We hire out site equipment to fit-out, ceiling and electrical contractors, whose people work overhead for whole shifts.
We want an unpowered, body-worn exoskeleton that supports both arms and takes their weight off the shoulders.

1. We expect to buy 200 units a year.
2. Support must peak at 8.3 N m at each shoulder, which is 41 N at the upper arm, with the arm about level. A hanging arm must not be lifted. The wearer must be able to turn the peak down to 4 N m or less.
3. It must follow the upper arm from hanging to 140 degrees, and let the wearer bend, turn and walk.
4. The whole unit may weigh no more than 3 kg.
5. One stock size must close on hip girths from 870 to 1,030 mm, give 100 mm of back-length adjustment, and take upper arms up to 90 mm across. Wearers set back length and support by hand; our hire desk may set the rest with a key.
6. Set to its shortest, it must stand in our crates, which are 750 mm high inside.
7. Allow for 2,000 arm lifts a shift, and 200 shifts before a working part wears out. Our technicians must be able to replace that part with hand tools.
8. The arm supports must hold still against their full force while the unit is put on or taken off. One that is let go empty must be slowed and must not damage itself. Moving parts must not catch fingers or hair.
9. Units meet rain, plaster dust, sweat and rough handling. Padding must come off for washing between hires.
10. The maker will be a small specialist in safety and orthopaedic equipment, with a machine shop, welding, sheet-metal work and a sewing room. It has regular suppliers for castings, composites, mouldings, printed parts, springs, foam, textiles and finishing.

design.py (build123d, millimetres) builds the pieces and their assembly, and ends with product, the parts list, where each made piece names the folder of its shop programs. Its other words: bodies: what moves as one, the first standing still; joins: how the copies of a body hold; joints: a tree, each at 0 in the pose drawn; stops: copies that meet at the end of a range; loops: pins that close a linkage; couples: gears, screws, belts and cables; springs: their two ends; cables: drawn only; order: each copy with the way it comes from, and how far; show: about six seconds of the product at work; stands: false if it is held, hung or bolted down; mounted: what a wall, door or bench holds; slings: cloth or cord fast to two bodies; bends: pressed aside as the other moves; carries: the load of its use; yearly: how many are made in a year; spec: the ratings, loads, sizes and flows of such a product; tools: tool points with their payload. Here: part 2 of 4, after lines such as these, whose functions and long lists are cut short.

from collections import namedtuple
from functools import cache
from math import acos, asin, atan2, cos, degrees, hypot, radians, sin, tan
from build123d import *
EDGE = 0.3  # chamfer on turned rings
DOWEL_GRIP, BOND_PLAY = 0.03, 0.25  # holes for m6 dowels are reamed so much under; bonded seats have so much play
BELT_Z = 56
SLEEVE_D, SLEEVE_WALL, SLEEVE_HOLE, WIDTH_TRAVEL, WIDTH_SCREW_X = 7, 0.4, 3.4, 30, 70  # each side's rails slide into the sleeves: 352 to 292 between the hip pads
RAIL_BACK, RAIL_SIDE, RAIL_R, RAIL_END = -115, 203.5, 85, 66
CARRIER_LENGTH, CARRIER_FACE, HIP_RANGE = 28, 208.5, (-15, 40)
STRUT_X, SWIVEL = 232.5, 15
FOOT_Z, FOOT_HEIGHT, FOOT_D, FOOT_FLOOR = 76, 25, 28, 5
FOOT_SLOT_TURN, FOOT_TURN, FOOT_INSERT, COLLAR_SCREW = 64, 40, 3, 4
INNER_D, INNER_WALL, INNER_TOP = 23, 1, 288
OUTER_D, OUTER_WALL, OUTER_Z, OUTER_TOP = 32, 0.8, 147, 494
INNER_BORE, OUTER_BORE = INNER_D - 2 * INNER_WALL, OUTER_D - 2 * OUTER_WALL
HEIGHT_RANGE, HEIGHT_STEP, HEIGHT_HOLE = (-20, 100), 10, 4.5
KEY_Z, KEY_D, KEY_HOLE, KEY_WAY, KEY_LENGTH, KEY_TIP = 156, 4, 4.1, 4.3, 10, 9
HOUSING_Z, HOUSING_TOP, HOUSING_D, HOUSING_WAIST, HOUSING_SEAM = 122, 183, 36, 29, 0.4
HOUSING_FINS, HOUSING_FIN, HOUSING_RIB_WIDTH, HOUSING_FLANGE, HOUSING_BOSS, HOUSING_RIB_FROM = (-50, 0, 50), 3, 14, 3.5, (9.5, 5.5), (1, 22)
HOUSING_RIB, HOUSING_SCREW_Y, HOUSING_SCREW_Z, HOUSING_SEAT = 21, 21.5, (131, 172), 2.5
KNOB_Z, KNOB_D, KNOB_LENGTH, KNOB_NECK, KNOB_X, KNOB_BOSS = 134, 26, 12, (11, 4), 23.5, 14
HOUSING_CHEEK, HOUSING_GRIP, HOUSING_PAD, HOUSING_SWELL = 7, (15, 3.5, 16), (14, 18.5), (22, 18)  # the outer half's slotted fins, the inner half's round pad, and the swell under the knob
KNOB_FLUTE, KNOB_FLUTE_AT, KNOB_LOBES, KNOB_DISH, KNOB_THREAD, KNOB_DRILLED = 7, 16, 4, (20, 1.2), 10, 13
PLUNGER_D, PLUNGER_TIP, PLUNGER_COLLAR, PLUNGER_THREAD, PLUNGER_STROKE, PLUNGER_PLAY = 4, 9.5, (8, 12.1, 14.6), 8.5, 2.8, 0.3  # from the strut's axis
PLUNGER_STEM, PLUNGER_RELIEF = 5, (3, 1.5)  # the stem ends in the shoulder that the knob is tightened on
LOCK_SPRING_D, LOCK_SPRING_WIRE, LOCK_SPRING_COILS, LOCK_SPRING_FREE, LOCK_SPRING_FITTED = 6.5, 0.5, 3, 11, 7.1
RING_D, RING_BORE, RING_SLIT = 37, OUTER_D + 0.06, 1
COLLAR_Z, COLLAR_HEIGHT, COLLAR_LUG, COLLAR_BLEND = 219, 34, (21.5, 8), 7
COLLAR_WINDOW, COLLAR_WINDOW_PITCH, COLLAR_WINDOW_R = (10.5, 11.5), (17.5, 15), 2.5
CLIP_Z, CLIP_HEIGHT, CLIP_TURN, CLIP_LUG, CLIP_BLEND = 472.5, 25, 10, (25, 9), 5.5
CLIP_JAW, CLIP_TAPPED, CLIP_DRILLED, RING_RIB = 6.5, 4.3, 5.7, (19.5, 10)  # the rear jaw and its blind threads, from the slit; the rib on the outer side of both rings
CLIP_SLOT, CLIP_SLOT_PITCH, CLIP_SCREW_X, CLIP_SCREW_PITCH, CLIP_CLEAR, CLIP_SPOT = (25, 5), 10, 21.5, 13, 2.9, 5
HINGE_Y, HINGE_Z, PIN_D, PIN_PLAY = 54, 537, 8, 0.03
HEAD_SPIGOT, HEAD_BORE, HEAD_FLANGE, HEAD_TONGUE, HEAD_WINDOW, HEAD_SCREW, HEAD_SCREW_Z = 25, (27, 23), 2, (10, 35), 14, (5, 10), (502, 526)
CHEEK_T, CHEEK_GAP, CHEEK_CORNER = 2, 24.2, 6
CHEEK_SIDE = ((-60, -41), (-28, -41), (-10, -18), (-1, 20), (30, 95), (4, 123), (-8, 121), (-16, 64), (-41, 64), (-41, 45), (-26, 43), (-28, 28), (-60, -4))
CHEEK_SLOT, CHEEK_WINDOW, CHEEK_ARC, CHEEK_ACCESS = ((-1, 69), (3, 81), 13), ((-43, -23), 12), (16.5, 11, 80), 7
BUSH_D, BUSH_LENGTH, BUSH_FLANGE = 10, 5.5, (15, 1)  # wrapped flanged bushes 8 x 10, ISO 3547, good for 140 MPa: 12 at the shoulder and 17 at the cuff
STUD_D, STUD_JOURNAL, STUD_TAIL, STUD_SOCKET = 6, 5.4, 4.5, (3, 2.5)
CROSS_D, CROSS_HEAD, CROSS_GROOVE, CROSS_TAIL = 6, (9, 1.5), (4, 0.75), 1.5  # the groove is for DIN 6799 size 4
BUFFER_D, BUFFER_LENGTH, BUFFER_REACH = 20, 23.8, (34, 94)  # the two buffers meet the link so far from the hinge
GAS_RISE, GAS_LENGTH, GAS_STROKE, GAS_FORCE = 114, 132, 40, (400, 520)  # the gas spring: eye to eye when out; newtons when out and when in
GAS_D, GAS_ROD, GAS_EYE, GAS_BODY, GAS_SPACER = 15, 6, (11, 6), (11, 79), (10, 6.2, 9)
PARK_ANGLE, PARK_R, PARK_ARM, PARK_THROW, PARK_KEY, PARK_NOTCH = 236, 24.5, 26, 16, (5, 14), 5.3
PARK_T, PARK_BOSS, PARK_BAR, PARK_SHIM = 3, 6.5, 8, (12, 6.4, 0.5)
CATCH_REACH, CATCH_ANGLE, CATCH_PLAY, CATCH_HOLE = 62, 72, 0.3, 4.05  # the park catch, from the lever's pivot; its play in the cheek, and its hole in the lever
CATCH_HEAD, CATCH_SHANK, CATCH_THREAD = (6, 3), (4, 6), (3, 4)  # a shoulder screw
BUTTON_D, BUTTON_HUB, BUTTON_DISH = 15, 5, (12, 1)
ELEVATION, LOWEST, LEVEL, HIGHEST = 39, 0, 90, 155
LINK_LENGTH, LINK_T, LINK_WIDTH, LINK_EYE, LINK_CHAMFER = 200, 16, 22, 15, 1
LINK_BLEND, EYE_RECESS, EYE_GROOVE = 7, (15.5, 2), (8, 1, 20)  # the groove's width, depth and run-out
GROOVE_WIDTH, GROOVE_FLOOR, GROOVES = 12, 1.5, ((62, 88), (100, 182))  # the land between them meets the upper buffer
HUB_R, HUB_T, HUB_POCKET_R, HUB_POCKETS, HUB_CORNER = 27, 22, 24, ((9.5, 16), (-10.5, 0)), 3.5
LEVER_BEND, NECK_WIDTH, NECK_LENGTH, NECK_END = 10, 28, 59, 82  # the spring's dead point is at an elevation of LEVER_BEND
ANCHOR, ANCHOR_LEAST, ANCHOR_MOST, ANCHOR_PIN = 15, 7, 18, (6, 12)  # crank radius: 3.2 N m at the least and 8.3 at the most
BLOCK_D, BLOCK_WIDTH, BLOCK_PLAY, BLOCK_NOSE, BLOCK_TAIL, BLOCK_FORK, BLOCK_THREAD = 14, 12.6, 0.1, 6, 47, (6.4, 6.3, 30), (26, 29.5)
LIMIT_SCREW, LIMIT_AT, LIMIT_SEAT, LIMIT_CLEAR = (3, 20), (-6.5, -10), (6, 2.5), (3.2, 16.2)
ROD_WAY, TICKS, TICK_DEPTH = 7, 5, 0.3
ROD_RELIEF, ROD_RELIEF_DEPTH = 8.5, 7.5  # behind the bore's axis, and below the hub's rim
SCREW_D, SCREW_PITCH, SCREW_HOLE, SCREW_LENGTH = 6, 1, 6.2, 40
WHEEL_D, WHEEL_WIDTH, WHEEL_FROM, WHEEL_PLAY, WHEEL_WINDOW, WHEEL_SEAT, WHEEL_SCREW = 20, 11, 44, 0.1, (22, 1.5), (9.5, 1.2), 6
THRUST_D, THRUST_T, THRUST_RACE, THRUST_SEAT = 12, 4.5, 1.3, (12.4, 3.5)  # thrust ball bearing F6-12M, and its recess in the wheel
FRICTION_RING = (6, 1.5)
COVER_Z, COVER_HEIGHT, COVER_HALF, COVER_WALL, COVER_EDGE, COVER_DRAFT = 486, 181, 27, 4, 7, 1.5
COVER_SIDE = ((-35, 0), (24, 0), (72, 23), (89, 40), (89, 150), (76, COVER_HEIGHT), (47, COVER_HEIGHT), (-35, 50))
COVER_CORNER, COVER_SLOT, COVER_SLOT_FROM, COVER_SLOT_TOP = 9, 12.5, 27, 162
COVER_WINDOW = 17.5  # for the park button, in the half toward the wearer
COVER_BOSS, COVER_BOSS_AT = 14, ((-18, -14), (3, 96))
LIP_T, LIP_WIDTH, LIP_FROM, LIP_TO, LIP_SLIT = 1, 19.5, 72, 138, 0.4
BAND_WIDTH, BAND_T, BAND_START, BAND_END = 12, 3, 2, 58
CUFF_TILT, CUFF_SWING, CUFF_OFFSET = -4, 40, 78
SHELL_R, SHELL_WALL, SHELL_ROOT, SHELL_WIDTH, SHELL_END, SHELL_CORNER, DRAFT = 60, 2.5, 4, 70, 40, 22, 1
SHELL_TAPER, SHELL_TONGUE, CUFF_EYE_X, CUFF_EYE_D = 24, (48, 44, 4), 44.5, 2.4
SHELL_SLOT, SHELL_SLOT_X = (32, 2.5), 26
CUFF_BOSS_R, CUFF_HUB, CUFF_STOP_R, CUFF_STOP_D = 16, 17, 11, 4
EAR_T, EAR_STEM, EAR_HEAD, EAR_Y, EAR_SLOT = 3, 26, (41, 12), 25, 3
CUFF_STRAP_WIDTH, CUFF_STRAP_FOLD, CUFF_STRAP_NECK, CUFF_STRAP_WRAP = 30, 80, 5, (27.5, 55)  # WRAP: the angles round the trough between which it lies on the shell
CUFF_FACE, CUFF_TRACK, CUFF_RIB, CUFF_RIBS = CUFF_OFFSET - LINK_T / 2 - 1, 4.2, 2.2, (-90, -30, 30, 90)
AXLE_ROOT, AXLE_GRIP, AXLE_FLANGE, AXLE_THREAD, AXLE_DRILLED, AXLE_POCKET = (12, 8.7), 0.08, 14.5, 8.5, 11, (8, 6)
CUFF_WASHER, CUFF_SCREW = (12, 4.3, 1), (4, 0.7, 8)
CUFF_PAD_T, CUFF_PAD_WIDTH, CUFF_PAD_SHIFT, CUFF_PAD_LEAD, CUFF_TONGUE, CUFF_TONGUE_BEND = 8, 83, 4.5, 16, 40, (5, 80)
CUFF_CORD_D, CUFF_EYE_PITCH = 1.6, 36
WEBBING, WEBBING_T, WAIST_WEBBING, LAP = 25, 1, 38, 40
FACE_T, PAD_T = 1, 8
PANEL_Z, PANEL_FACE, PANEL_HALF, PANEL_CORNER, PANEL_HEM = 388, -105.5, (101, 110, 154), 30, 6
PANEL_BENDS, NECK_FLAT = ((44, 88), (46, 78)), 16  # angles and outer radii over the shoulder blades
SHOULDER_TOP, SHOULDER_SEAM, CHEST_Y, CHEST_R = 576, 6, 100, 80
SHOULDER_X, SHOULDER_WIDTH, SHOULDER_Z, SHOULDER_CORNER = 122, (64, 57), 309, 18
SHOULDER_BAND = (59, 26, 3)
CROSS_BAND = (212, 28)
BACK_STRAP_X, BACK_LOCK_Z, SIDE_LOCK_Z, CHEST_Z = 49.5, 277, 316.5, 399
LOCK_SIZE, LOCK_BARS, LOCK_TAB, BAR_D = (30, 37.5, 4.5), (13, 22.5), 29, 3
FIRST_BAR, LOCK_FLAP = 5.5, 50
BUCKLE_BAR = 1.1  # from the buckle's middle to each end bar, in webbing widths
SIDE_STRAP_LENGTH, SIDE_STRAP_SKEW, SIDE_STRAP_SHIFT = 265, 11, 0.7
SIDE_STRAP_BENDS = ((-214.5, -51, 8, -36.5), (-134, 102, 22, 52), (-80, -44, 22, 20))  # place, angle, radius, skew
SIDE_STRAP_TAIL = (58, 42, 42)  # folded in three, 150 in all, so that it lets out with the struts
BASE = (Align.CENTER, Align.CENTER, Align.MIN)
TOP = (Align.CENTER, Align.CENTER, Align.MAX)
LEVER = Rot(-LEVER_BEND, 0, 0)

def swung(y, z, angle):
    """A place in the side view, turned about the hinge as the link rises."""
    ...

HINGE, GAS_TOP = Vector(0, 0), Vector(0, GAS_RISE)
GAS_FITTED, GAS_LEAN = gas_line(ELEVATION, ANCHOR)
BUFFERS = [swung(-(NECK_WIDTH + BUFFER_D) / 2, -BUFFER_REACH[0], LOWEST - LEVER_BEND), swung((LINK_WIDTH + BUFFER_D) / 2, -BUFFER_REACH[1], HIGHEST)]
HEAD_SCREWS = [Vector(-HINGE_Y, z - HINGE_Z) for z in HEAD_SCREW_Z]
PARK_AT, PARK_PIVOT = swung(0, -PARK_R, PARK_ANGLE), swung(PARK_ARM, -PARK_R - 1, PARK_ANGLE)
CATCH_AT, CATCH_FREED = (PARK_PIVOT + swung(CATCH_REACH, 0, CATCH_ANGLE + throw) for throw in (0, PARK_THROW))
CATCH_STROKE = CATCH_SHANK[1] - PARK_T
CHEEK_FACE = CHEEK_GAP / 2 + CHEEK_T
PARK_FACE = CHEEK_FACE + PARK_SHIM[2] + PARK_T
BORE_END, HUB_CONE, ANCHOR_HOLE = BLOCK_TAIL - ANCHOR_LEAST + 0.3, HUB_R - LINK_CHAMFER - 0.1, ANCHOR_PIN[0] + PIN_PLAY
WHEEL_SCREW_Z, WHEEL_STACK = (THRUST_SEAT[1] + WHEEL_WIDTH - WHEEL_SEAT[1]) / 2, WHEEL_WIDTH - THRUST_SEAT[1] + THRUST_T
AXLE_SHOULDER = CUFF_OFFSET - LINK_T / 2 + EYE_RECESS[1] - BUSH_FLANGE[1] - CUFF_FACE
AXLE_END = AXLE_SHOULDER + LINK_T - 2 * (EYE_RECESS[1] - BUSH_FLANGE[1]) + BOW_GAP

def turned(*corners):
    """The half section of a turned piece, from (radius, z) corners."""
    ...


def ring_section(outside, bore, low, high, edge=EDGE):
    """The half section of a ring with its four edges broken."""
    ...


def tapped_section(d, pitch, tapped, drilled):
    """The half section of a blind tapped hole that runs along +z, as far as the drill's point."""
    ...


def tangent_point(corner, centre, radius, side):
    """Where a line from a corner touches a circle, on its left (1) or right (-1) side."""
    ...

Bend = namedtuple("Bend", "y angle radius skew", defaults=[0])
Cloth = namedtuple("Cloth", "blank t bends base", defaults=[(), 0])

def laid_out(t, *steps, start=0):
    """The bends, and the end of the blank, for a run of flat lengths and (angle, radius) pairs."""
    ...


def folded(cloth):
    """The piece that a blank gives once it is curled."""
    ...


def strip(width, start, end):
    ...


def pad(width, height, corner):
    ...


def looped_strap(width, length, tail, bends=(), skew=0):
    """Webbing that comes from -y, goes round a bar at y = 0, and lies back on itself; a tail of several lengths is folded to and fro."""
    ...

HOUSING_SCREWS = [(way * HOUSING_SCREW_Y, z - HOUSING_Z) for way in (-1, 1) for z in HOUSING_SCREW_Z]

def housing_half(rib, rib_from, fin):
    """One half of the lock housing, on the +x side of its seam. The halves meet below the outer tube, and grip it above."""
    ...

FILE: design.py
def make_lock_housing_inner():
    with BuildPart() as half:
        add(housing_half(HOUSING_RIB - 1, HOUSING_RIB_FROM[1], HOUSING_FIN))
        with Locations(Plane.YZ.offset(INNER_D / 2 + 1) * Pos(0, KNOB_Z - HOUSING_Z - 2)):  # round pad opposite the knob
            Cylinder(HOUSING_PAD[0] / 2, HOUSING_PAD[1] - INNER_D / 2 - 1, align=BASE)
        with BuildSketch(Plane.YZ.offset(HOUSING_SEAT)):  # pockets for ISO 4032 M3 nuts
            with Locations(*HOUSING_SCREWS):
                RegularPolygon(2.85, 6, major_radius=False, rotation=90)
        extrude(amount=8, mode=Mode.SUBTRACT)
        with Locations(Plane.YZ * Pos(0, KEY_Z - HOUSING_Z)):
            Cylinder(KEY_WAY / 2, KEY_TIP + KEY_LENGTH, align=BASE, mode=Mode.SUBTRACT)
    return half.part


def make_lock_plunger():
    """Its spring drops it into the next hole of the inner tube; the knob pulls it out. The knob is tightened on its shoulder, which sets how deep it goes."""
    r, stem, (collar, start, end), top = PLUNGER_D / 2, PLUNGER_STEM / 2, PLUNGER_COLLAR, KNOB_X + PLUNGER_THREAD
    with BuildPart() as plunger:
        revolve(turned((0, PLUNGER_TIP), (r - 0.5, PLUNGER_TIP), (r, PLUNGER_TIP + 0.5), (r, start), (collar / 2, start), (collar / 2, end),
                       (stem, end), (stem, KNOB_X), (r, KNOB_X), (r, top - 0.5), (r - 0.5, top), (0, top)))  # M4
        with BuildSketch(Plane.XZ):  # the thread's relief
            with Locations((PLUNGER_RELIEF[0] / 2, KNOB_X)):
                Rectangle(r, PLUNGER_RELIEF[1], align=(Align.MIN, Align.MIN))
        revolve(mode=Mode.SUBTRACT)
    return plunger.part


def make_lock_spring():
    with BuildPart() as spring:
        Cylinder(LOCK_SPRING_D / 2, LOCK_SPRING_FITTED, align=BASE)
        Hole(LOCK_SPRING_D / 2 - LOCK_SPRING_WIRE)
    return spring.part


def make_wing_knob():
    (neck, rise), r = KNOB_NECK, KNOB_D / 2
    top = rise + KNOB_LENGTH
    with BuildPart() as knob:
        revolve(turned((0, 0), (neck / 2, 0), (neck / 2, rise), (r - 1, rise), (r, rise + 1), (r, top - 1), (r - 1, top), (0, top)))
        revolve(tapped_section(PLUNGER_D, 0.7, KNOB_THREAD, KNOB_DRILLED), mode=Mode.SUBTRACT)  # M4
        with Locations((0, 0, top)):
            Hole(KNOB_DISH[0] / 2, KNOB_DISH[1])
        with Locations((0, 0, rise)), PolarLocations(KNOB_FLUTE_AT, KNOB_LOBES, 45):
            Cylinder(KNOB_FLUTE, KNOB_LENGTH, align=BASE, mode=Mode.SUBTRACT)
    return knob.part


def ring_plan():
    """A ring on the outer tube, with a flat rib on its outer side, which is -x."""
    reach, crest = RING_RIB
    with BuildSketch() as plan:
        Circle(RING_D / 2)
        edge = [(-reach, crest / 2), tangent_point((-reach, crest / 2), (0, 0), RING_D / 2, 1)]
        Polygon(*edge, *[(x, -y) for x, y in reversed(edge)], align=None)
    return plan.sketch


def collar_plan():
    (reach, crest), flank = COLLAR_LUG, 6
    with BuildSketch() as plan:
        add(ring_plan())
        lug = [(reach - flank, -crest / 2 - flank), (reach, -crest / 2), (reach, crest / 2), (reach - flank, crest / 2 + flank)]
        Polygon(*lug, align=None)
        fillet([v for v in plan.vertices() if v.X > 0 and abs(v.Y) > crest / 2 + 1], COLLAR_BLEND)
    return plan.sketch


def collar_windows():
    with BuildSketch(Plane.XZ) as windows:
        with GridLocations(*COLLAR_WINDOW_PITCH, 2, 2):
            RectangleRounded(*COLLAR_WINDOW, COLLAR_WINDOW_R)
    return windows.sketch


def make_window_collar():
    """A slit guard ring on the outer tube, with its lug toward the wearer."""
    with BuildPart() as collar:
        extrude(collar_plan(), COLLAR_HEIGHT / 2, both=True)
        Hole(RING_BORE / 2)
        extrude(collar_windows(), RING_D, both=True, mode=Mode.SUBTRACT)
        Box(RING_SLIT, RING_D, COLLAR_HEIGHT, align=(Align.CENTER, Align.MAX, Align.CENTER), mode=Mode.SUBTRACT)
        with Locations(Plane.YZ):
            Cylinder(1.5, RING_D, align=TOP, mode=Mode.SUBTRACT)  # M3
    return collar.part


def clip_plan():
    with BuildSketch() as plan:
        add(ring_plan())
        with Locations((0, CLIP_JAW)):
            Rectangle(CLIP_LUG[0], CLIP_LUG[1] / 2 + CLIP_JAW, align=(Align.MIN, Align.MAX))
        fillet([v for v in plan.vertices() if 0 < v.X < RING_D / 2], CLIP_BLEND)
        chamfer(plan.vertices().group_by(Axis.X)[-1], 0.5)
    return plan.sketch


def clip_slots():
    with BuildSketch(Plane.XZ) as slots:
        with GridLocations(0, CLIP_SLOT_PITCH, 1, 2):
            SlotOverall(*CLIP_SLOT)
    return slots.sketch


CLIP_SCREWS = [(CLIP_SCREW_X, way * CLIP_SCREW_PITCH / 2) for way in (-1, 1)]


def make_strap_clip():
    """A slit ring whose two screws draw it on to the tube and pinch the cross strap in the slit."""
    thread = revolve(tapped_section(2.5, 0.45, CLIP_TAPPED, CLIP_DRILLED))
    with BuildPart() as clip:
        extrude(clip_plan(), CLIP_HEIGHT / 2, both=True)
        Hole(RING_BORE / 2)
        extrude(clip_slots(), RING_D, both=True, mode=Mode.SUBTRACT)
        Box(RING_D, RING_SLIT, CLIP_HEIGHT, align=(Align.MIN, Align.CENTER, Align.CENTER), mode=Mode.SUBTRACT)
        with Locations(*[Plane.XZ.offset(CLIP_LUG[1] / 2) * Pos(spot) for spot in CLIP_SCREWS]):
            Hole(CLIP_CLEAR / 2, CLIP_LUG[1] / 2)
            Cylinder(CLIP_SPOT / 2, CLIP_BLEND, align=BASE, mode=Mode.SUBTRACT)
        with Locations(*[Plane.XZ * Pos(spot) * Rot(180, 0, 0) for spot in CLIP_SCREWS]):
            add(thread, mode=Mode.SUBTRACT)  # M2.5
    return clip.part


# ---------------------------------------------------------------- shoulder hinge
def make_strut_head():
    """Bonded in the outer tube. The two hinge cheeks are screwed to its tongue."""
    r = (OUTER_BORE - BOND_PLAY) / 2
    with BuildPart() as head:
        revolve(turned((0, -HEAD_SPIGOT), (r - 0.5, -HEAD_SPIGOT), (r, 0.5 - HEAD_SPIGOT), (r, 0), (OUTER_D / 2, 0), (OUTER_D / 2, HEAD_FLANGE), (0, HEAD_FLANGE)))
        with Locations((0, 0, HEAD_FLANGE)):
            Box(CHEEK_GAP, *HEAD_TONGUE, align=BASE)
        with Locations(Plane((0, 0, -HEAD_SPIGOT), z_dir=(0, 0, -1))):
            Hole(HEAD_BORE[0] / 2, HEAD_BORE[1])
        with Locations(*[Plane.YZ * Pos(0, z - OUTER_TOP) for z in HEAD_SCREW_Z]):
            Hole(HEAD_SCREW[0] / 2)  # M5
        with Locations(Plane.XZ * Pos(0, sum(HEAD_SCREW_Z) / 2 - OUTER_TOP)):
            Hole(HEAD_WINDOW / 2)
    return head.part


CHEEK_PINS = [HINGE, GAS_TOP, *BUFFERS, PARK_PIVOT]  # reamed holes: the stud, three cross pins and the park pin


def cheek_blank():
    with BuildSketch() as blank:
        Polygon(*CHEEK_SIDE, align=None)
        Circle(HUB_R)
        fillet([v for v in blank.vertices() if v.X < HUB_R - 1 or v.Y > HUB_R], CHEEK_CORNER)
        start, end, width = CHEEK_SLOT
        SlotCenterPoint((Vector(start) + Vector(end)) / 2, end, width, mode=Mode.SUBTRACT)
        with Locations(CHEEK_WINDOW[0]):
            Circle(CHEEK_WINDOW[1] / 2, mode=Mode.SUBTRACT)
        radius, width, angle = CHEEK_ARC
        SlotArc(CenterArc(HINGE, radius, -angle / 2, angle, mode=Mode.PRIVATE), width, mode=Mode.SUBTRACT)
        with Locations(swung(*LIMIT_AT, ELEVATION - LEVER_BEND)):  # the limit screw of the parked link is reached through it
            Circle(CHEEK_ACCESS / 2, mode=Mode.SUBTRACT)
        with Locations(*HEAD_SCREWS):
            Circle(HEAD_SCREW[0] / 2 + 0.15, mode=Mode.SUBTRACT)
        key = PARK_AT - PARK_PIVOT  # the slot that backs the park key, and ends the lever's throw
        SlotArc(CenterArc(PARK_PIVOT, key.length, degrees(atan2(key.Y, key.X)), PARK_THROW, mode=Mode.PRIVATE), PARK_NOTCH, mode=Mode.SUBTRACT)
        SlotArc(CenterArc(PARK_PIVOT, CATCH_REACH, CATCH_ANGLE, PARK_THROW, mode=Mode.PRIVATE), CATCH_SHANK[0] + CATCH_PLAY, mode=Mode.SUBTRACT)
        with Locations(CATCH_AT, CATCH_FREED):  # the catch's head lies in one end of that gate, and only its shank passes between them
            Circle((CATCH_HEAD[0] + CATCH_PLAY) / 2, mode=Mode.SUBTRACT)
    return blank.sketch


def make_hinge_cheek():
    """Round about the hinge wherever the link passes its edge, so that nothing shears there."""
    with BuildPart() as cheek:
        extrude(cheek_blank(), CHEEK_T)
        with Locations(*CHEEK_PINS):
            Hole(CROSS_D / 2)
    return cheek.part


def make_hinge_stud():
    """One in each cheek carries the link, and leaves its middle free for the anchor block."""
    r, seat, tip = (PIN_D - PIN_PLAY) / 2, STUD_D / 2, CHEEK_T + STUD_TAIL
    with BuildPart() as stud:
        revolve(turned((0, -STUD_JOURNAL), (r - EDGE, -STUD_JOURNAL), (r, EDGE - STUD_JOURNAL), (r, 0), (seat, 0), (seat, tip - 0.7), (seat - 0.7, tip), (0, tip)))  # M6
        with Locations(Plane((0, 0, -STUD_JOURNAL), z_dir=(0, 0, -1))) as end:
            Hole(STUD_SOCKET[0] / 2 - 0.05, STUD_SOCKET[1] + 0.5)
        with BuildSketch(*end.locations):  # for a 3 mm key
            RegularPolygon(STUD_SOCKET[0] / 2, 6, major_radius=False)
        extrude(amount=-STUD_SOCKET[1], mode=Mode.SUBTRACT)
    return stud.part


def clipped_pin(head, grip):
    r, high, (root, width) = (CROSS_D - PIN_PLAY) / 2, CROSS_HEAD[1], CROSS_GROOVE
    tip = grip + width + CROSS_TAIL
    with BuildPart() as pin:
        revolve(turned((0, -high), (head / 2 - EDGE, -high), (head / 2, EDGE - high), (head / 2, 0), (r, 0), (r, tip - 0.5), (r - 0.5, tip), (0, tip)))
        with BuildSketch(Plane.XZ):
            with Locations((root / 2, grip)):
                Rectangle(r, width, align=(Align.MIN, Align.MIN))
        revolve(mode=Mode.SUBTRACT)
    return pin.part


def make_cross_pin():
    """One carries the gas spring, and two the buffers."""
    return clipped_pin(CROSS_HEAD[0], 2 * CHEEK_FACE + 0.1)


def make_park_pin():
    """The park lever turns on it between two plastic shims."""
    return clipped_pin(PARK_SHIM[0], CHEEK_FACE + PARK_FACE + PARK_SHIM[2] + 0.05)


PARK_HOLES = [(Vector(0, 0), CROSS_D + PIN_PLAY), (PARK_AT - PARK_PIVOT, PARK_KEY[0] - DOWEL_GRIP), (CATCH_AT - PARK_PIVOT, CATCH_HOLE)]  # for its pin, its key and its catch


def park_blank():
    key, catch = PARK_AT - PARK_PIVOT, CATCH_AT - PARK_PIVOT
    with BuildSketch() as blank:
        SlotCenterPoint(key / 2, key, 2 * PARK_BOSS)
        SlotCenterPoint((key + catch) / 2, catch, PARK_BAR)
        with Locations(catch):
            Circle(PARK_BOSS)
    return blank.sketch


def make_park_lever():
    """It lies under the cover, toward the wearer. Slid forward, it sets its key in a notch of the link's hub, and the key bears on the cheek."""
    with BuildPart() as lever:
        extrude(park_blank(), PARK_T)
        for at, d in PARK_HOLES:
            with Locations(at):
                Hole(d / 2)
    return lever.part


def make_park_button():
    """Flush with the cover's side, above the shoulder. It must be pressed in to slide the park lever, and its spring latches the lever at either end."""
    hub, r, seat, top = BUTTON_HUB / 2, BUTTON_D / 2, LOCK_SPRING_FITTED - CATCH_STROKE, COVER_HALF - PARK_FACE - CATCH_STROKE
    with BuildPart() as button:
        revolve(turned((0, 0), (hub, 0), (hub, seat), (r, seat), (r, top - 0.5), (r - 0.5, top), (0, top)))
        with Locations((0, 0, top)):
            CounterBoreHole(CATCH_THREAD[0] / 2, BUTTON_DISH[0] / 2, BUTTON_DISH[1])  # M3, and a dish for the fingertip
    return button.part


def make_buffer():
    """Polyurethane of 70 Shore A. A link that is let go empty is braked by its gas spring, and brings 2.4 J at the most to the upper one."""
    with BuildPart() as buffer:
        Cylinder(BUFFER_D / 2, BUFFER_LENGTH)
        Hole(CROSS_D / 2)
    return buffer.part


# ---------------------------------------------------------------- arm link
def link_side():
    with BuildSketch() as side:
        front, back = ([swung(way * NECK_WIDTH / 2, z, -LEVER_BEND) for z in (0, -NECK_LENGTH)] + [(way * LINK_WIDTH / 2, z) for z in (-NECK_END, -LINK_LENGTH)] for way in (1, -1))
        Polygon(*back, *reversed(front), align=None)
        Circle(HUB_R)
        with Locations((0, -LINK_LENGTH)):
            Circle(LINK_EYE)
        fillet([v for v in side.vertices() if -LINK_LENGTH + 1 < v.Y < -1], LINK_BLEND)
    return side.sketch


def link_grooves():
    with BuildSketch(Plane.XZ.offset(LINK_WIDTH / 2 - GROOVE_FLOOR)) as grooves:
        for start, end in GROOVES:
            with Locations((0, -(start + end) / 2)):
                SlotOverall(end - start, GROOVE_WIDTH, rotation=90)
    return grooves.sketch


def hub_pockets():
    """One on each side of the bore, each as high as the park notches allow."""
    with BuildSketch(Plane(LEVER * Plane.YZ.location)) as pockets:
        for inner, top in HUB_POCKETS:
            with Locations((inner, top)):
                Rectangle(HUB_R, 2 * HUB_R, align=(Align.MIN if inner > 0 else Align.MAX, Align.MAX))
        Circle(HUB_POCKET_R, mode=Mode.INTERSECT)
        fillet([v for v in pockets.vertices() if any(abs(v.X - inner) < 0.1 or (abs(v.Y - top) < 0.1 and v.X * inner > 0) for inner, top in HUB_POCKETS)], HUB_CORNER)
    return pockets.sketch


def park_notches():
    """The link is stowed at its lowest, put on at ELEVATION, and held level while the assistance is set."""
    with BuildSketch(Plane.YZ) as notches:
        for elevation in (LOWEST, ELEVATION, LEVEL):
            SlotCenterPoint(swung(0, -PARK_R - 3, PARK_ANGLE - elevation), swung(0, -PARK_R, PARK_ANGLE - elevation), PARK_NOTCH)
    return notches.sketch


def wheel_window():
    with BuildSketch(Plane(LEVER * Plane.YZ.location)) as window:
        with Locations((0, -WHEEL_FROM - WHEEL_STACK / 2)):
            RectangleRounded(WHEEL_WINDOW[0], WHEEL_STACK + WHEEL_PLAY, WHEEL_WINDOW[1])
    return window.sketch


def rod_way():
    with BuildSketch(Plane(LEVER * Plane.XZ.location)) as slot:
        SlotCenterPoint((0, (HUB_R + ROD_WAY - BORE_END) / 2), (0, ROD_WAY / 2 - BORE_END), ROD_WAY)
    return slot.sketch


def rod_relief():
    """Behind the bore's mouth: the gas spring's rod swings into it as the link presses the lower buffer in."""
    with BuildSketch(Plane(LEVER * Pos(0, 0, HUB_R))) as slot:
        SlotCenterPoint((0, -ROD_RELIEF / 2), (0, -ROD_RELIEF), ROD_WAY)
    return slot.sketch


TICK_PLACES = [ANCHOR_LEAST + (ANCHOR_MOST - ANCHOR_LEAST) * k / (TICKS - 1) - BLOCK_TAIL for k in range(TICKS)]  # the anchor block's tail is read against them


def eye_groove_path():
    with BuildLine() as path:
        CenterArc((0, -LINK_LENGTH), LINK_EYE - EYE_GROOVE[1] + EYE_GROOVE[2] / 2, 200, 140)
    return path.edge()


def make_arm_link():
    """Its round hub fills the cover's slot, and holds the anchor block in a bore that is set at LEVER_BEND to the arm."""
    across, step = Plane.YZ.offset(LINK_T / 2), (HUB_T - LINK_T) / 2
    with BuildPart() as link:
        extrude(Plane.YZ * link_side(), LINK_T / 2, both=True)
        chamfer(link.faces().filter_by(Axis.X).edges(), LINK_CHAMFER)
        with Locations(*[Rot(0, 90 * way, 0) * Pos(0, 0, LINK_T / 2) for way in (-1, 1)]):
            Cone(HUB_CONE, HUB_CONE - step, step, align=BASE)
        with Locations(across, across * Pos(0, -LINK_LENGTH)):
            Hole(BUSH_D / 2)
        with Locations(*[Pos(0, 0, -LINK_LENGTH) * Rot(0, 90 * way, 0) * Pos(0, 0, LINK_T / 2) for way in (-1, 1)]):
            Cylinder(EYE_RECESS[0] / 2, EYE_RECESS[1], align=TOP, mode=Mode.SUBTRACT)
        with Locations(across * Pos(-CUFF_STOP_R, -LINK_LENGTH)):
            Hole((CUFF_STOP_D - DOWEL_GRIP) / 2)
        with BuildSketch(Plane.YZ):  # groove round the end
            SlotArc(eye_groove_path(), EYE_GROOVE[2])
        extrude(amount=EYE_GROOVE[0] / 2, both=True, mode=Mode.SUBTRACT)
        extrude(link_grooves(), -LINK_WIDTH, mode=Mode.SUBTRACT)  # open to the front
        for opening in (hub_pockets(), park_notches(), wheel_window()):
            extrude(opening, HUB_T, both=True, mode=Mode.SUBTRACT)
        with Locations(LEVER * Pos(0, 0, HUB_R)):
            CounterBoreHole(SCREW_HOLE / 2, BLOCK_D / 2, HUB_R + BORE_END, HUB_R + WHEEL_FROM + 1)
        extrude(rod_way(), -HUB_R - 1, mode=Mode.SUBTRACT)
        extrude(rod_relief(), -ROD_RELIEF_DEPTH, mode=Mode.SUBTRACT)
        with Locations(LEVER * Plane.YZ.offset(HUB_T / 2).location * Pos(LIMIT_AT)):  # for the limit screw
            CounterBoreHole(LIMIT_CLEAR[0] / 2, LIMIT_SEAT[0] / 2, LIMIT_SEAT[1], LIMIT_CLEAR[1])
            Hole(LIMIT_SCREW[0] / 2)  # M3
        with BuildSketch(Plane(LEVER * Plane.YZ.location)):  # the scale of assistance
            with Locations(*[(NECK_WIDTH / 2, z) for z in TICK_PLACES]):
                RegularPolygon(TICK_DEPTH, 4)
        extrude(amount=HUB_T, both=True, mode=Mode.SUBTRACT)
    return link.part

BLOCK_FLAT = [LIMIT_AT[1] - radius + way * LIMIT_SCREW[0] / 2 for radius, way in ((ANCHOR_MOST, -1), (ANCHOR_LEAST, 1))]
BLOCK_FLAT_Y = LIMIT_AT[0] + LIMIT_SCREW[0] / 2 + 0.1


def anchor_blank():
    r = (BLOCK_D - BLOCK_PLAY) / 2
    with BuildPart() as blank:
        revolve(turned((0, -BLOCK_TAIL), (r - 0.5, -BLOCK_TAIL), (r, 0.5 - BLOCK_TAIL), (r, BLOCK_NOSE - 0.5), (r - 0.5, BLOCK_NOSE), (0, BLOCK_NOSE)))
        revolve(Pos(0, 0, -BLOCK_TAIL) * tapped_section(SCREW_D, SCREW_PITCH, *BLOCK_THREAD), mode=Mode.SUBTRACT)  # M6
    return blank.part


def make_anchor_block():
    """The nut of the adjusting screw, forked for the gas spring's eye. The limit screw lies across its rear flat, and ends its travel both ways."""
    gap, floor, slope = BLOCK_FORK
    with BuildPart() as block:
        add(anchor_blank())
        Box(BLOCK_WIDTH, BLOCK_D, 3 * BLOCK_TAIL, mode=Mode.INTERSECT)  # its flat sides pass between the hinge bushes
        with Locations(Rot(slope, 0, 0) * Pos(0, -floor, 0)):
            Box(gap, 3 * BLOCK_D, 2 * BLOCK_TAIL, align=(Align.CENTER, Align.MIN, Align.CENTER), mode=Mode.SUBTRACT)
        with Locations((0, BLOCK_FLAT_Y, BLOCK_FLAT[0])):
            Box(BLOCK_D, BLOCK_D, BLOCK_FLAT[1] - BLOCK_FLAT[0], align=(Align.CENTER, Align.MAX, Align.MIN), mode=Mode.SUBTRACT)
        with Locations(Plane.YZ):
            Hole(ANCHOR_HOLE / 2)  # the pin slips in, and the link's bore keeps it there
    return block.part


def make_thumb_wheel():
    """Knurled, and fast on the adjusting screw, whose thrust goes through a ball bearing in its recess. An O-ring in its other face rubs on the link and keeps the setting."""
    with BuildPart() as wheel:
        revolve(ring_section(WHEEL_D, SCREW_D, 0, WHEEL_WIDTH))  # M6
        Cylinder(THRUST_SEAT[0] / 2, THRUST_SEAT[1], align=BASE, mode=Mode.SUBTRACT)
        with Locations((0, 0, WHEEL_WIDTH)):
            Hole(WHEEL_SEAT[0] / 2, WHEEL_SEAT[1])
        with Locations(Plane.YZ * Pos(0, WHEEL_SCREW_Z)):
            Cylinder(1.5, WHEEL_D, align=BASE, mode=Mode.SUBTRACT)  # M3
    return wheel.part


# ---------------------------------------------------------------- cover
def cover_body(inset):
    """Half the cover, or the room inside it, lying on its seam."""
    with BuildPart() as body:
        with BuildSketch() as side:
            Polygon(*COVER_SIDE, align=None)
            if inset:
                offset(amount=-inset, kind=Kind.INTERSECTION)
        extrude(amount=COVER_HALF - inset, taper=COVER_DRAFT)
        fillet([e for e in body.edges() if 1 < e.center().Z < COVER_HALF - inset - 1], COVER_CORNER - inset)
        fillet(body.edges().group_by(Axis.Z)[-1], COVER_EDGE - inset)
    return body.part


def cover_openings():
    """The notches in the seam's edge: round the tube, and the slot that the link swings in."""
    with BuildPart() as openings:
        with Locations(Plane.XZ):
            Cylinder(OUTER_D / 2 + 0.2, 2 * COVER_WALL + 4)
        for corner, top in (((COVER_SLOT_FROM, -10), HINGE_Z - COVER_Z), ((HINGE_Y, 0), COVER_SLOT_TOP)):
            with BuildSketch():
                with Locations(corner):
                    Rectangle(COVER_HEIGHT, top - corner[1], align=(Align.MIN, Align.MIN))
            extrude(amount=COVER_SLOT, taper=COVER_DRAFT)
    return openings.part


def cover_bosses():
    """The pads that bear on the hinge's cheek."""
    with BuildPart() as bosses:
        with Locations(*[(HINGE_Y + y, HINGE_Z - COVER_Z + z, CHEEK_FACE) for y, z in COVER_BOSS_AT]):
            Cone(COVER_BOSS / 2, COVER_BOSS / 2 + 0.5, COVER_HALF - CHEEK_FACE - 2, align=BASE)
    return bosses.part


@cache
def make_cover_half_right():
    with BuildPart() as half:
        add(cover_body(0))
        add(cover_body(COVER_WALL), mode=Mode.SUBTRACT)
        add(cover_openings(), mode=Mode.SUBTRACT)
        add(cover_bosses())
    return half.part


def make_cover_half_left():
    with BuildPart() as half:
        add(mirror(make_cover_half_right(), Plane.XY, mode=Mode.PRIVATE))
    return half.part


@cache
def make_cover_inner_left():
    """The left cover's half toward the wearer. Its wall stands between the link and the finger that works the park button."""
    with BuildPart() as half:
        add(make_cover_half_right())
        with BuildSketch(Plane((HINGE_Y, HINGE_Z - COVER_Z, COVER_HALF - COVER_WALL - 1))):
            SlotCenterPoint((CATCH_AT + CATCH_FREED) / 2, CATCH_FREED, COVER_WINDOW)
        extrude(amount=COVER_WALL + 2, taper=COVER_DRAFT, mode=Mode.SUBTRACT)
    return half.part


def make_cover_inner_right():
    with BuildPart() as half:
        add(mirror(make_cover_inner_left(), Plane.XY, mode=Mode.PRIVATE))
    return half.part


def cover_band_cloth():
    (rear, knee), (crest, top) = COVER_SIDE[-1], COVER_SIDE[-2]
    lean = degrees(atan2(crest - rear, top - knee))
    low, high = (COVER_CORNER * tan(radians(angle / 2)) for angle in (lean, 90 - lean))
    bends, end = laid_out(BAND_T, knee - BAND_START - low, (-lean, COVER_CORNER), hypot(crest - rear, top - knee) - low - high, (lean - 90, COVER_CORNER), BAND_END - crest - high)
    return Cloth(strip(BAND_WIDTH, 0, end), BAND_T, bends, 1)


def make_cover_band():
    return folded(cover_band_cloth())


def slot_lip_cloth():
    """Stretch cloth. Two of them shut the cover's slot above the hub against fingers and hair, and the link parts them as it rises."""
    with BuildSketch() as blank:
        Polygon((LIP_SLIT / 2, LIP_FROM), (LIP_WIDTH, LIP_FROM), (LIP_WIDTH, LIP_TO), (LIP_SLIT / 2, LIP_TO), align=None)
    return Cloth(blank.sketch, LIP_T, base=(LIP_FROM + LIP_TO) / 2)


def make_slot_lip():
    return folded(slot_lip_cloth())


# ---------------------------------------------------------------- cuff
def shell_back():
    """The outer face of the trough, whose wall thickens toward the pivot, seen along the arm."""
    shift, root = (SHELL_ROOT - SHELL_WALL) / 1.6, SHELL_R + SHELL_ROOT
    with BuildSketch() as back:
        with Locations((shift, 0)):
            Circle(root - shift)
        Polygon((2 * shift - root, 0), (root, 0), (root + root * tan(radians(DRAFT)), root), (2 * shift - root, root), align=None)
    return back.sketch


def shell_ear():
    """The cuff strap is drawn back through its slot, and the cord's loop is hooked under its shoulders."""
    with BuildPart() as ear:
        with BuildSketch(Plane.YZ.offset(SHELL_R + SHELL_ROOT)) as outline:
            Rectangle(EAR_Y, EAR_STEM, align=(Align.MIN, Align.CENTER))
            with Locations((EAR_Y, 0)):
                Rectangle(EAR_HEAD[1], EAR_HEAD[0])
            fillet([v for v in outline.vertices() if v.X > 1], 2)
            with Locations((EAR_Y, 0)):
                SlotOverall(SHELL_SLOT[0] + 1, EAR_SLOT, rotation=90, mode=Mode.SUBTRACT)
            Circle(CUFF_BOSS_R - 1, mode=Mode.SUBTRACT)
        extrude(amount=EAR_T + 0.5)
        extrude(shell_back(), EAR_HEAD[0], both=True, mode=Mode.SUBTRACT)
    return ear.part


def shell_bore():
    """The seat into which the axle's knurled root is heat-set."""
    with BuildPart() as bore:
        with Locations(Plane.YZ.offset(CUFF_FACE)):
            Cylinder((AXLE_ROOT[0] - AXLE_GRIP) / 2, CUFF_FACE - SHELL_R + 1, align=TOP)
    return bore.part


def make_cuff_shell():
    """A moulded trough along z, open to +y, with its pivot boss on +x."""
    half, root, slope = SHELL_WIDTH / 2, SHELL_R + SHELL_ROOT, tan(radians(DRAFT))
    with BuildPart() as shell:
        extrude(shell_back(), half + 1, both=True)
        with BuildSketch(Plane.YZ):  # narrows to the pivot
            corner, keel = (-SHELL_TAPER, half - 0.5), half - 0.5 + slope * (root - SHELL_TAPER)
            touch = tangent_point(corner, (0, 0), CUFF_BOSS_R + 1, 1)
            Polygon((-root, keel), (-root, -keel), (corner[0], -corner[1]), (touch[0], -touch[1]), touch, corner, align=None)
            Circle(CUFF_BOSS_R + 1)
        extrude(amount=2 * root, both=True, mode=Mode.INTERSECT)
        with BuildSketch(Plane.XZ.offset(root)) as outline:  # rounded free end
            with Locations((-SHELL_END, 0)):
                Rectangle(3 * root, SHELL_WIDTH + 3, align=(Align.MIN, Align.CENTER))
            fillet(outline.vertices().group_by(Axis.X)[0], SHELL_CORNER)
            RectangleRounded(2 * SHELL_TONGUE[0], *SHELL_TONGUE[1:])  # tongue for the cuff cord
        extrude(amount=-root - 2 * CUFF_BOSS_R, taper=DRAFT, mode=Mode.INTERSECT)
        with BuildSketch():  # room for the pad
            Circle(SHELL_R)
            Polygon((-SHELL_R, 0), (SHELL_R, 0), (SHELL_R + slope * root, root), (-SHELL_R, root), align=None)
        extrude(amount=SHELL_WIDTH, both=True, mode=Mode.SUBTRACT)
        with BuildSketch(Plane.XZ.offset(root)):
            with Locations((-SHELL_SLOT_X, 0)):
                SlotOverall(*SHELL_SLOT, rotation=90)
            with Locations(*[(-CUFF_EYE_X, way * CUFF_EYE_PITCH / 2) for way in (-1, 1)]):
                Circle(CUFF_EYE_D / 2)
        extrude(amount=-root, mode=Mode.SUBTRACT)
        with Locations(Plane.YZ.offset(SHELL_R + 1)):
            Cone(CUFF_BOSS_R, CUFF_BOSS_R - 0.2, CUFF_FACE - SHELL_R - 1, align=BASE)
        with BuildSketch(Plane.YZ.offset(CUFF_FACE)):  # the boss is cored; the stop pin swings between two of its ribs
            Circle(CUFF_BOSS_R - SHELL_WALL)
            Circle(CUFF_HUB / 2, mode=Mode.SUBTRACT)
            with Locations(*[Rot(0, 0, angle) * Pos(CUFF_STOP_R, 0) for angle in CUFF_RIBS]):
                Rectangle(CUFF_STOP_R, CUFF_RIB, mode=Mode.SUBTRACT)
            for way in (-1, 1):
                with Locations(Rot(0, 0, 180 + way * CUFF_SWING) * Pos(CUFF_STOP_R, way * (CUFF_STOP_D + CUFF_RIB + 0.1) / 2)):
                    Rectangle(CUFF_STOP_R, CUFF_RIB, mode=Mode.SUBTRACT)
        extrude(amount=-CUFF_TRACK, taper=DRAFT, mode=Mode.SUBTRACT)
        add(shell_ear())
        add(shell_bore(), mode=Mode.SUBTRACT)
    return shell.part


def cuff_pad_cloth():
    bends, end = laid_out(CUFF_PAD_T, CUFF_PAD_LEAD, (180, SHELL_R - CUFF_PAD_T), CUFF_TONGUE, CUFF_TONGUE_BEND, CUFF_TONGUE)
    with BuildSketch() as blank:
        with Locations((0, end / 2)):
            RectangleRounded(CUFF_PAD_WIDTH, end, CUFF_PAD_LEAD - 2)
    return Cloth(blank.sketch, CUFF_PAD_T, bends, 1)


def make_cuff_pad():
    return folded(cuff_pad_cloth())


def cuff_strap_cloth():
    """Hook-and-loop tape. Its rolled hem is caught behind the shell's slot; it runs under the pad and along the pad's tongue, where its end lies folded.
    Worn, it draws the tongue over the arm, passes through the shell's ear and is pressed back on itself."""
    t, (start, free), (turn, radius) = WEBBING_T, CUFF_STRAP_WRAP, CUFF_TONGUE_BEND
    ease = t / cos(radians(free))
    root = [1, (-270, t), CUFF_STRAP_NECK, (start - 90, t), t + 0.1, (free - start, SHELL_R - t), ease, (90 - free, SHELL_R - t)]
    bends, tongue = laid_out(t, *root)
    rise = ease * sin(radians(free))
    folds, end = laid_out(t, CUFF_TONGUE - rise, (turn, radius + CUFF_PAD_T), CUFF_TONGUE, (-180, t), CUFF_STRAP_FOLD, (180, t), CUFF_STRAP_FOLD, start=rise)
    return Cloth(strip(CUFF_STRAP_WIDTH, rise - tongue, end), t, [bend._replace(y=bend.y + rise - tongue) for bend in bends] + folds, rise + 5)


def make_cuff_strap():
    return folded(cuff_strap_cloth())


def make_cuff_axle():
    """The cuff's pivot. Its root is knurled, and its length sets the squeeze of the spring washer."""
    r, root, flange = (PIN_D - PIN_PLAY) / 2, AXLE_ROOT[0] / 2, AXLE_FLANGE / 2
    with BuildPart() as axle:
        revolve(turned((0, -AXLE_ROOT[1]), (root - 0.5, -AXLE_ROOT[1]), (root, 0.5 - AXLE_ROOT[1]), (root, 0), (flange, 0), (flange, AXLE_SHOULDER), (r, AXLE_SHOULDER), (r, AXLE_END - EDGE), (r - EDGE, AXLE_END), (0, AXLE_END)))
        revolve(Pos(0, 0, AXLE_END) * Rot(180, 0, 0) * tapped_section(*CUFF_SCREW[:2], AXLE_THREAD, AXLE_DRILLED), mode=Mode.SUBTRACT)  # M4
        with Locations(Plane((0, 0, -AXLE_ROOT[1]), z_dir=(0, 0, -1))):
            Hole(AXLE_POCKET[0] / 2, AXLE_POCKET[1])
    return axle.part


# ---------------------------------------------------------------- harness
def back_layer(t, depth, hem=0):
    """A layer of the back, at a depth under its outer face, and narrower by a hem."""
    (first, r1), (second, r2) = PANEL_BENDS
    s, c = sin(radians(first)), cos(radians(first))
    upright = SHOULDER_TOP - PANEL_Z - (r1 * s + NECK_FLAT * c + r2 * (1 - s))
    level = SHOULDER_SEAM - PANEL_FACE - (r1 * (1 - c) + NECK_FLAT * s + r2 * c)
    bends, end = laid_out(t, upright, (first, r1 - depth - t), NECK_FLAT, (second, r2 - depth - t), level)
    low, waist, tip = (half - hem for half in PANEL_HALF)
    neck, inner = 2 * bends[0].y - upright + 4, SHOULDER_X - SHOULDER_WIDTH[0] / 2
    with BuildSketch() as blank:
        with BuildLine():
            side = Polyline((0, 0), (low, 0), (waist - 3, upright))
            flare = TangentArc(side @ 1, (waist + 20, neck + NECK_FLAT - 6), tangent=side % 1)
            ease = TangentArc(flare @ 1, (tip, end), tangent=flare % 1)
            Line(ease @ 1, (inner, end))
            RadiusArc((inner, end), (0, neck), inner * inner / (2 * (end - neck)) + (end - neck) / 2)
            mirror(about=Plane.YZ)
        make_face()
        fillet([v for v in blank.vertices() if v.Y < 1 and abs(v.X) > 1], PANEL_CORNER)
    return Cloth(blank.sketch, t, bends, 1)


def back_panel_cloth():
    return back_layer(FACE_T, 0, PANEL_HEM)


def make_back_panel():
    return folded(back_panel_cloth())


def back_pad_cloth():
    return back_layer(PAD_T, FACE_T)


def make_back_pad():
    return folded(back_pad_cloth())


def shoulder_layer(t, depth):
    bends, end = laid_out(t, CHEST_Y - CHEST_R - SHOULDER_SEAM, (90, CHEST_R - depth - t), SHOULDER_TOP - CHEST_R - SHOULDER_Z)
    with BuildSketch() as blank:
        upper, lower = (width / 2 for width in SHOULDER_WIDTH)
        Polygon((-upper, 0), (upper, 0), (lower, end), (-lower, end), align=None)
        fillet(blank.vertices().group_by(Axis.Y)[-1], SHOULDER_CORNER)
    return Cloth(blank.sketch, t, bends, 1)


def shoulder_strap_cloth():
    return shoulder_layer(FACE_T, 0)


def make_shoulder_strap():
    return folded(shoulder_strap_cloth())


def shoulder_pad_cloth():
    return shoulder_layer(PAD_T, FACE_T)


def make_shoulder_pad():
    return folded(shoulder_pad_cloth())


def shoulder_band_cloth():
    return Cloth(pad(*SHOULDER_BAND[:2], 3), SHOULDER_BAND[2])


def make_shoulder_band():
    return folded(shoulder_band_cloth())


def cross_band_cloth():
    return Cloth(pad(*CROSS_BAND, 2), WEBBING_T)


def make_cross_band():
    return folded(cross_band_cloth())


def cross_strap_cloth():
    """Elastic, from the middle of the back to the slit of a strut's clip."""
    turn, grip, radius, start = radians(CLIP_TURN), CLIP_LUG[0] - OUTER_D / 2 - 0.5, 10, CROSS_BAND[0] / 2 + 6
    knee = CLIP_LUG[0] + 4
    dx, dy = STRUT_X - knee * cos(turn) - start, -knee * sin(turn) - PANEL_FACE + WEBBING_T / 2
    slant = degrees(atan2(dy, dx))
    first, second = ((radius + WEBBING_T / 2) * tan(radians(angle / 2)) for angle in (slant, slant - CLIP_TURN))
    bends, end = laid_out(WEBBING_T, start - first, (slant, radius), hypot(dx, dy) - first - second, (CLIP_TURN - slant, radius), 4 - second + grip)
    with BuildSketch() as blank:
        Rectangle(WEBBING, end, align=(Align.CENTER, Align.MIN))
        with Locations(*[(z, end - grip + CLIP_LUG[0] - x) for x, z in CLIP_SCREWS]):
            Circle(1.5, mode=Mode.SUBTRACT)
    return Cloth(blank.sketch, WEBBING_T, bends, 1)


def make_cross_strap():
    return folded(cross_strap_cloth())


def upper_back_strap_cloth():
    return looped_strap(WEBBING, PANEL_Z + LAP - BACK_LOCK_Z + LOCK_BARS[0], [LAP])


def make_upper_back_strap():
    return folded(upper_back_strap_cloth())


def lower_back_strap_cloth():
    return looped_strap(WEBBING, BACK_LOCK_Z - LOCK_BARS[1] - BELT_Z + LAP / 2, [HEIGHT_RANGE[1] + LAP / 2])


def make_lower_back_strap():
    return folded(lower_back_strap_cloth())


def side_strap_cloth(hand):
    return looped_strap(WEBBING, SIDE_STRAP_LENGTH, SIDE_STRAP_TAIL, [Bend(y, angle, radius, hand * skew) for y, angle, radius, skew in SIDE_STRAP_BENDS], hand * SIDE_STRAP_SKEW)


def make_side_strap_right():
    return folded(side_strap_cloth(1))


def make_side_strap_left():
    return folded(side_strap_cloth(-1))


def lock_tab_cloth():
    """Sewn on the shoulder strap, round the ladder lock's first bar and back on itself."""
    close, r = radians(50), BAR_D / 2 + 0.05
    slant = (2 * r - 0.1 - 3 * WEBBING_T * (1 - cos(close))) / sin(close)
    bends, end = laid_out(WEBBING_T, (180, r), FIRST_BAR, (50, WEBBING_T), slant, (-50, WEBBING_T), LAP - 10)
    return Cloth(strip(WEBBING, -LAP - 5, end), WEBBING_T, bends, -2)


def make_lock_tab():
    return folded(lock_tab_cloth())


def lock_flap_cloth():
    """Lies between a ladder lock and the wearer's back."""
    return Cloth(pad(WEBBING, LOCK_FLAP, 3), WEBBING_T)


def make_lock_flap():
    return folded(lock_flap_cloth())


def chest_strap_cloth():
    return looped_strap(WEBBING, SHOULDER_X + LAP / 2 - round(BUCKLE_BAR * WEBBING), [30])


def make_chest_strap():
    return folded(chest_strap_cloth())


# ---------------------------------------------------------------- bought parts
def make_ladder_lock():
    width, length, high = LOCK_SIZE
    with BuildPart() as lock:
        with BuildSketch(Plane.YZ.offset(width / 2)):  # cheeks, raised toward the tab
            Polygon((0, 0), (LOCK_BARS[1] + 1.5, 0), (LOCK_BARS[1] + 3, 2), (length - 4, 2), (length - 4, high), (0, high), align=None)
        extrude(amount=-1.2)
        mirror(about=Plane.YZ)
        with BuildSketch(Plane.YZ):
            with Locations((FIRST_BAR / 2, WEBBING_T + 0.05 + BAR_D / 2)):
                SlotOverall(FIRST_BAR, BAR_D - 0.1)
            with Locations(*[(y, BAR_D / 2) for y in LOCK_BARS]):
                Circle(BAR_D / 2 - 0.02)
        extrude(amount=width / 2 - 1, both=True)
        with BuildSketch(Plane.XY.offset(high)):  # thumb tab
            with BuildLine():
                edge = Polyline((width / 2, length - 4), (width / 2, LOCK_TAB), (-width / 2, LOCK_TAB), (-width / 2, length - 4))
                ThreePointArc(edge @ 0, (0, length), edge @ 1)
            make_face()
        extrude(amount=-2.5)
    return lock.part


def buckle_end(webbing):
    """The part of a side-release buckle that holds the webbing, on +y."""
    bar, width = round(BUCKLE_BAR * webbing), webbing + 7
    with BuildPart() as end:
        with Locations((0, bar - 8, -2)):
            Box(width, 4, 8, align=(Align.CENTER, Align.MIN, Align.MIN))
            with GridLocations(width - 3, 0, 2, 1):
                Box(3, 11, 8, align=(Align.CENTER, Align.MIN, Align.MIN))
        with Locations(Plane.YZ * Pos(bar, BAR_D / 2)):
            Cylinder(BAR_D / 2 - 0.02, width - 2)
    return end.part


def buckle_socket(webbing):
    half, width = round(BUCKLE_BAR * webbing) - 8, webbing + 7
    with BuildPart() as socket:
        with Locations((0, 0, -2)):
            Box(width, 2 * half, 8, align=BASE)
        fillet(socket.edges().filter_by(Axis.Y), 1.5)
        with Locations((0, -2, 2)):
            Box(width - 4, 2 * half, 5, mode=Mode.SUBTRACT)
        with GridLocations(width + 4, 0, 2, 1):
            Cylinder(half / 2, 20, mode=Mode.SUBTRACT)
        add(buckle_end(webbing))
    return socket.part


def buckle_plug(webbing):
    half, width = round(BUCKLE_BAR * webbing) - 8, webbing + 7
    with BuildPart() as plug:
        add(buckle_end(webbing))
        with Locations((0, half, 2)), GridLocations(width / 2 - 4, 0, 3, 1):
            Box(3.6, 1.5 * half, 4.6, align=(Align.CENTER, Align.MAX, Align.CENTER))
        with Locations((0, 0, 2)), GridLocations(width - 4, 0, 2, 1):
            Box(3.6, 0.7 * half, 4.6)
    return plug.part


def make_waist_buckle_socket():
    return buckle_socket(WAIST_WEBBING)


def make_waist_buckle_plug():
    return buckle_plug(WAIST_WEBBING)


def make_chest_buckle_socket():
    return buckle_socket(WEBBING)


def make_chest_buckle_plug():
    return buckle_plug(WEBBING)


def cap_screw(d, length, head, key):
    with BuildPart() as screw:
        Cylinder(d / 2, length, align=TOP)
        Cylinder(head / 2, d, align=BASE)
        chamfer(screw.edges().group_by(Axis.Z)[-1] + screw.edges().group_by(Axis.Z)[0], d / 10)
        with BuildSketch(Plane.XY.offset(d)):
            RegularPolygon(key / 2, 6, major_radius=False)
        extrude(amount=-0.55 * d, mode=Mode.SUBTRACT)
    return screw.part


def set_screw(d, length, key):
    with BuildPart() as screw:
        Cylinder(d / 2, length, align=TOP)
        chamfer(screw.edges().group_by(Axis.Z)[0], 0.35)
        with BuildSketch():
            RegularPolygon(key / 2, 6, major_radius=False)
        extrude(amount=-0.5 * d, mode=Mode.SUBTRACT)
    return screw.part


def dowel(d, length):
    with BuildPart() as pin:
        Cylinder(d / 2, length, align=BASE)
        chamfer(pin.edges().filter_by(GeomType.CIRCLE), d / 10)
    return pin.part


def insert(d, length):
    with BuildPart() as bush:
        Cylinder((d + 1) / 2, length, align=TOP)
        Hole(d / 2)
    return bush.part


def nut(d, flats, high):
    with BuildPart() as hexagon:
        with BuildSketch():
            RegularPolygon(flats / 2, 6, major_radius=False)
            Circle(d / 2, mode=Mode.SUBTRACT)
        extrude(amount=high)
    return hexagon.part


def washer(outside, bore, t):
    with BuildPart() as ring:
        Cylinder(outside / 2, t, align=BASE)
        Hole(bore / 2)
    return ring.part


def button_screw(d, length, key):
    rim, high = 0.95 * d, 0.55 * d
    with BuildPart() as screw:
        Cylinder(d / 2, length, align=TOP)
        with BuildSketch(Plane.XZ):
            with BuildLine():
                edge = Polyline((0.39 * d, high), (0, high), (0, 0), (rim, 0), (rim, 0.085 * d))
                RadiusArc(edge @ 1, edge @ 0, -1.1 * d)
            make_face()
        revolve()
        with BuildSketch(Plane.XY.offset(high)):
            RegularPolygon(key / 2, 6, major_radius=False)
        extrude(amount=-0.37 * d, mode=Mode.SUBTRACT)
    return screw.part


def make_park_catch():
    """A shoulder screw, from the face under its head."""
    with BuildPart() as screw:
        Cylinder(CATCH_HEAD[0] / 2, CATCH_HEAD[1], align=TOP)
        Cylinder(CATCH_SHANK[0] / 2 - 0.01, CATCH_SHANK[1], align=BASE)
        Cylinder(CATCH_THREAD[0] / 2, CATCH_SHANK[1] + CATCH_THREAD[1], align=BASE)
        with BuildSketch(Plane.XY.offset(-CATCH_HEAD[1])):
            RegularPolygon(1, 6, major_radius=False)
        extrude(amount=2, mode=Mode.SUBTRACT)
    return screw.part


def dry_bush():
    with BuildPart() as bush:
        Cylinder(BUSH_D / 2, BUSH_LENGTH - BUSH_FLANGE[1], align=TOP)
        Cylinder(BUSH_FLANGE[0] / 2, BUSH_FLANGE[1], align=BASE)
        Hole(PIN_D / 2 + 0.02)
    return bush.part


def gas_eye(way):
    """An eye with its dry bush, and its neck toward the spring, which lies up (1) or down (-1)."""
    with BuildPart() as eye:
        with BuildSketch(Plane.YZ):
            Circle(GAS_EYE[0] / 2)
            with Locations((0, way * GAS_BODY[0] / 2)):
                Rectangle(GAS_ROD, GAS_BODY[0])
            Circle(CROSS_D / 2 + 0.02, mode=Mode.SUBTRACT)
        extrude(amount=GAS_EYE[1] / 2, both=True)
    return eye.part


def make_gas_spring_tube():
    start, end = GAS_BODY
    with BuildPart() as tube:
        with Locations((0, 0, -start)):
            Cylinder(GAS_D / 2, end - start, align=TOP)
        fillet(tube.edges().filter_by(GeomType.CIRCLE), 1.5)
        with Locations((0, 0, -end)):
            Cylinder(GAS_ROD / 2 + 0.02, GAS_STROKE + GAS_D, align=BASE, mode=Mode.SUBTRACT)
        add(gas_eye(-1))
    return tube.part


def make_gas_spring_rod():
    with BuildPart() as rod:
        with Locations((0, 0, GAS_BODY[0])):
            Cylinder(GAS_ROD / 2, GAS_LENGTH - sum(GAS_BODY) + GAS_D, align=BASE)
        add(gas_eye(1))
    return rod.part


def make_friction_ring():
    with BuildPart() as ring:
        Torus(sum(FRICTION_RING) / 2, FRICTION_RING[1] / 2)
    return ring.part


def spring_washer(outside, bore, gap):
    with BuildPart() as ring:
        Cylinder(outside / 2, gap + 0.2)
        Hole(bore / 2)
    return ring.part


def nested_washer(outside, bore, strip, turns, gap):
    height = gap + 0.2
    with BuildPart() as coil:
        with Locations(*[(0, 0, (height - strip) * (i / (turns - 1) - 0.5)) for i in range(turns)]):
            Cylinder(outside / 2, strip)
        with Locations(((outside + bore) / 4, 0)):
            Box((outside - bore) / 2 - strip, strip, height - strip)
        Hole(bore / 2)
    return coil.part


def make_pin_clip():
    with BuildPart() as clip:
        with BuildSketch():
            Circle(4.5)
            Circle(CROSS_GROOVE[0] / 2, mode=Mode.SUBTRACT)
            Rectangle(8, 3.4, align=(Align.MIN, Align.CENTER), mode=Mode.SUBTRACT)
        extrude(amount=0.7)
    return clip.part


# ---------------------------------------------------------------- places
SIDES = (-1, 1)  # the wearer's left, then right: copy 1, then copy 2
ACROSS = Rot(0, 90, 0)


def place(origin, x, z):
    return Plane(origin, x_dir=x, z_dir=z).location


def facing(side):
    """Turns +x outward."""
    return Rot(0, 0, 90 - 90 * side)


def strut(side, z=0):
    return Pos(side * STRUT_X, 0, z) * Rot(0, 0, -side * SWIVEL)


def outward(side, z):
    return strut(side, z) * facing(side)


def carrier(side):
    return Pos(side * RAIL_SIDE, 0, BELT_Z) * facing(side)


def clip(side):
    return Pos(side * STRUT_X, 0, CLIP_Z) * Rot(0, 0, side * CLIP_TURN) * Rot(0, 90 + 90 * side, 0) * Rot(180, 0, 0)


def width_screw(side, z):
    return place((side * WIDTH_SCREW_X, RAIL_BACK, BELT_Z + z), (1, 0, 0), (0, 1, 0))


def pivot(side, along=0):
    return Pos(side * CARRIER_FACE, 0, BELT_Z) * facing(side) * ACROSS * Pos(0, 0, along)


def foot(side):
    return outward(side, FOOT_Z) * Rot(0, 0, side * FOOT_TURN)


def plunger(side, along=0):
    return outward(side, KNOB_Z) * ACROSS * Pos(0, 0, along)


def guard(side):
    return strut(side, COLLAR_Z + COLLAR_HEIGHT / 2) * Rot(0, 90 + 90 * side, 0)


def hinge(side, at=HINGE):
    return strut(side, HINGE_Z) * Pos(0, HINGE_Y + at.X, at.Y)


def across(side, at, face, reach):
    """A place in the hinge's side view, so far toward its right (1) or left (-1) face, with z pointing that way."""
    return hinge(side, at) * Rot(0, 90 * face, 0) * Pos(0, 0, reach)


def flatwise(side, at, face, reach, t):
    """The same for a flat piece, which lies the same way up on either face."""
    return hinge(side, at) * Plane.YZ.location * Pos(0, 0, face * (reach + t / 2) - t / 2)


def catch(side, along=0):
    """From the park lever's underside toward the wearer."""
    return across(side, CATCH_AT, -side, PARK_FACE - PARK_T + along)


def gas(side, along=0):
    return hinge(side, GAS_TOP) * Rot(GAS_LEAN, 0, 0) * Pos(0, 0, -along)


def lip(side, face):
    """On the inside of the cover's front wall."""
    return strut(side, COVER_Z) * Pos(0, COVER_SIDE[3][0] - COVER_WALL, 0) * Rot(0, 0, -face * COVER_DRAFT) * Pos(0, -LIP_T / 2, 0) * facing(face) * Rot(90, 0, 0) * Pos(0, 0, -LIP_T / 2)


def link(side, along=0):
    return hinge(side) * Rot(ELEVATION, 0, 0) * Pos(0, 0, -along)


def lever(side, z=0, y=0):
    return link(side) * LEVER * Pos(0, y, z)


def wheel(side, z=0):
    return lever(side, z - WHEEL_FROM - WHEEL_WIDTH)
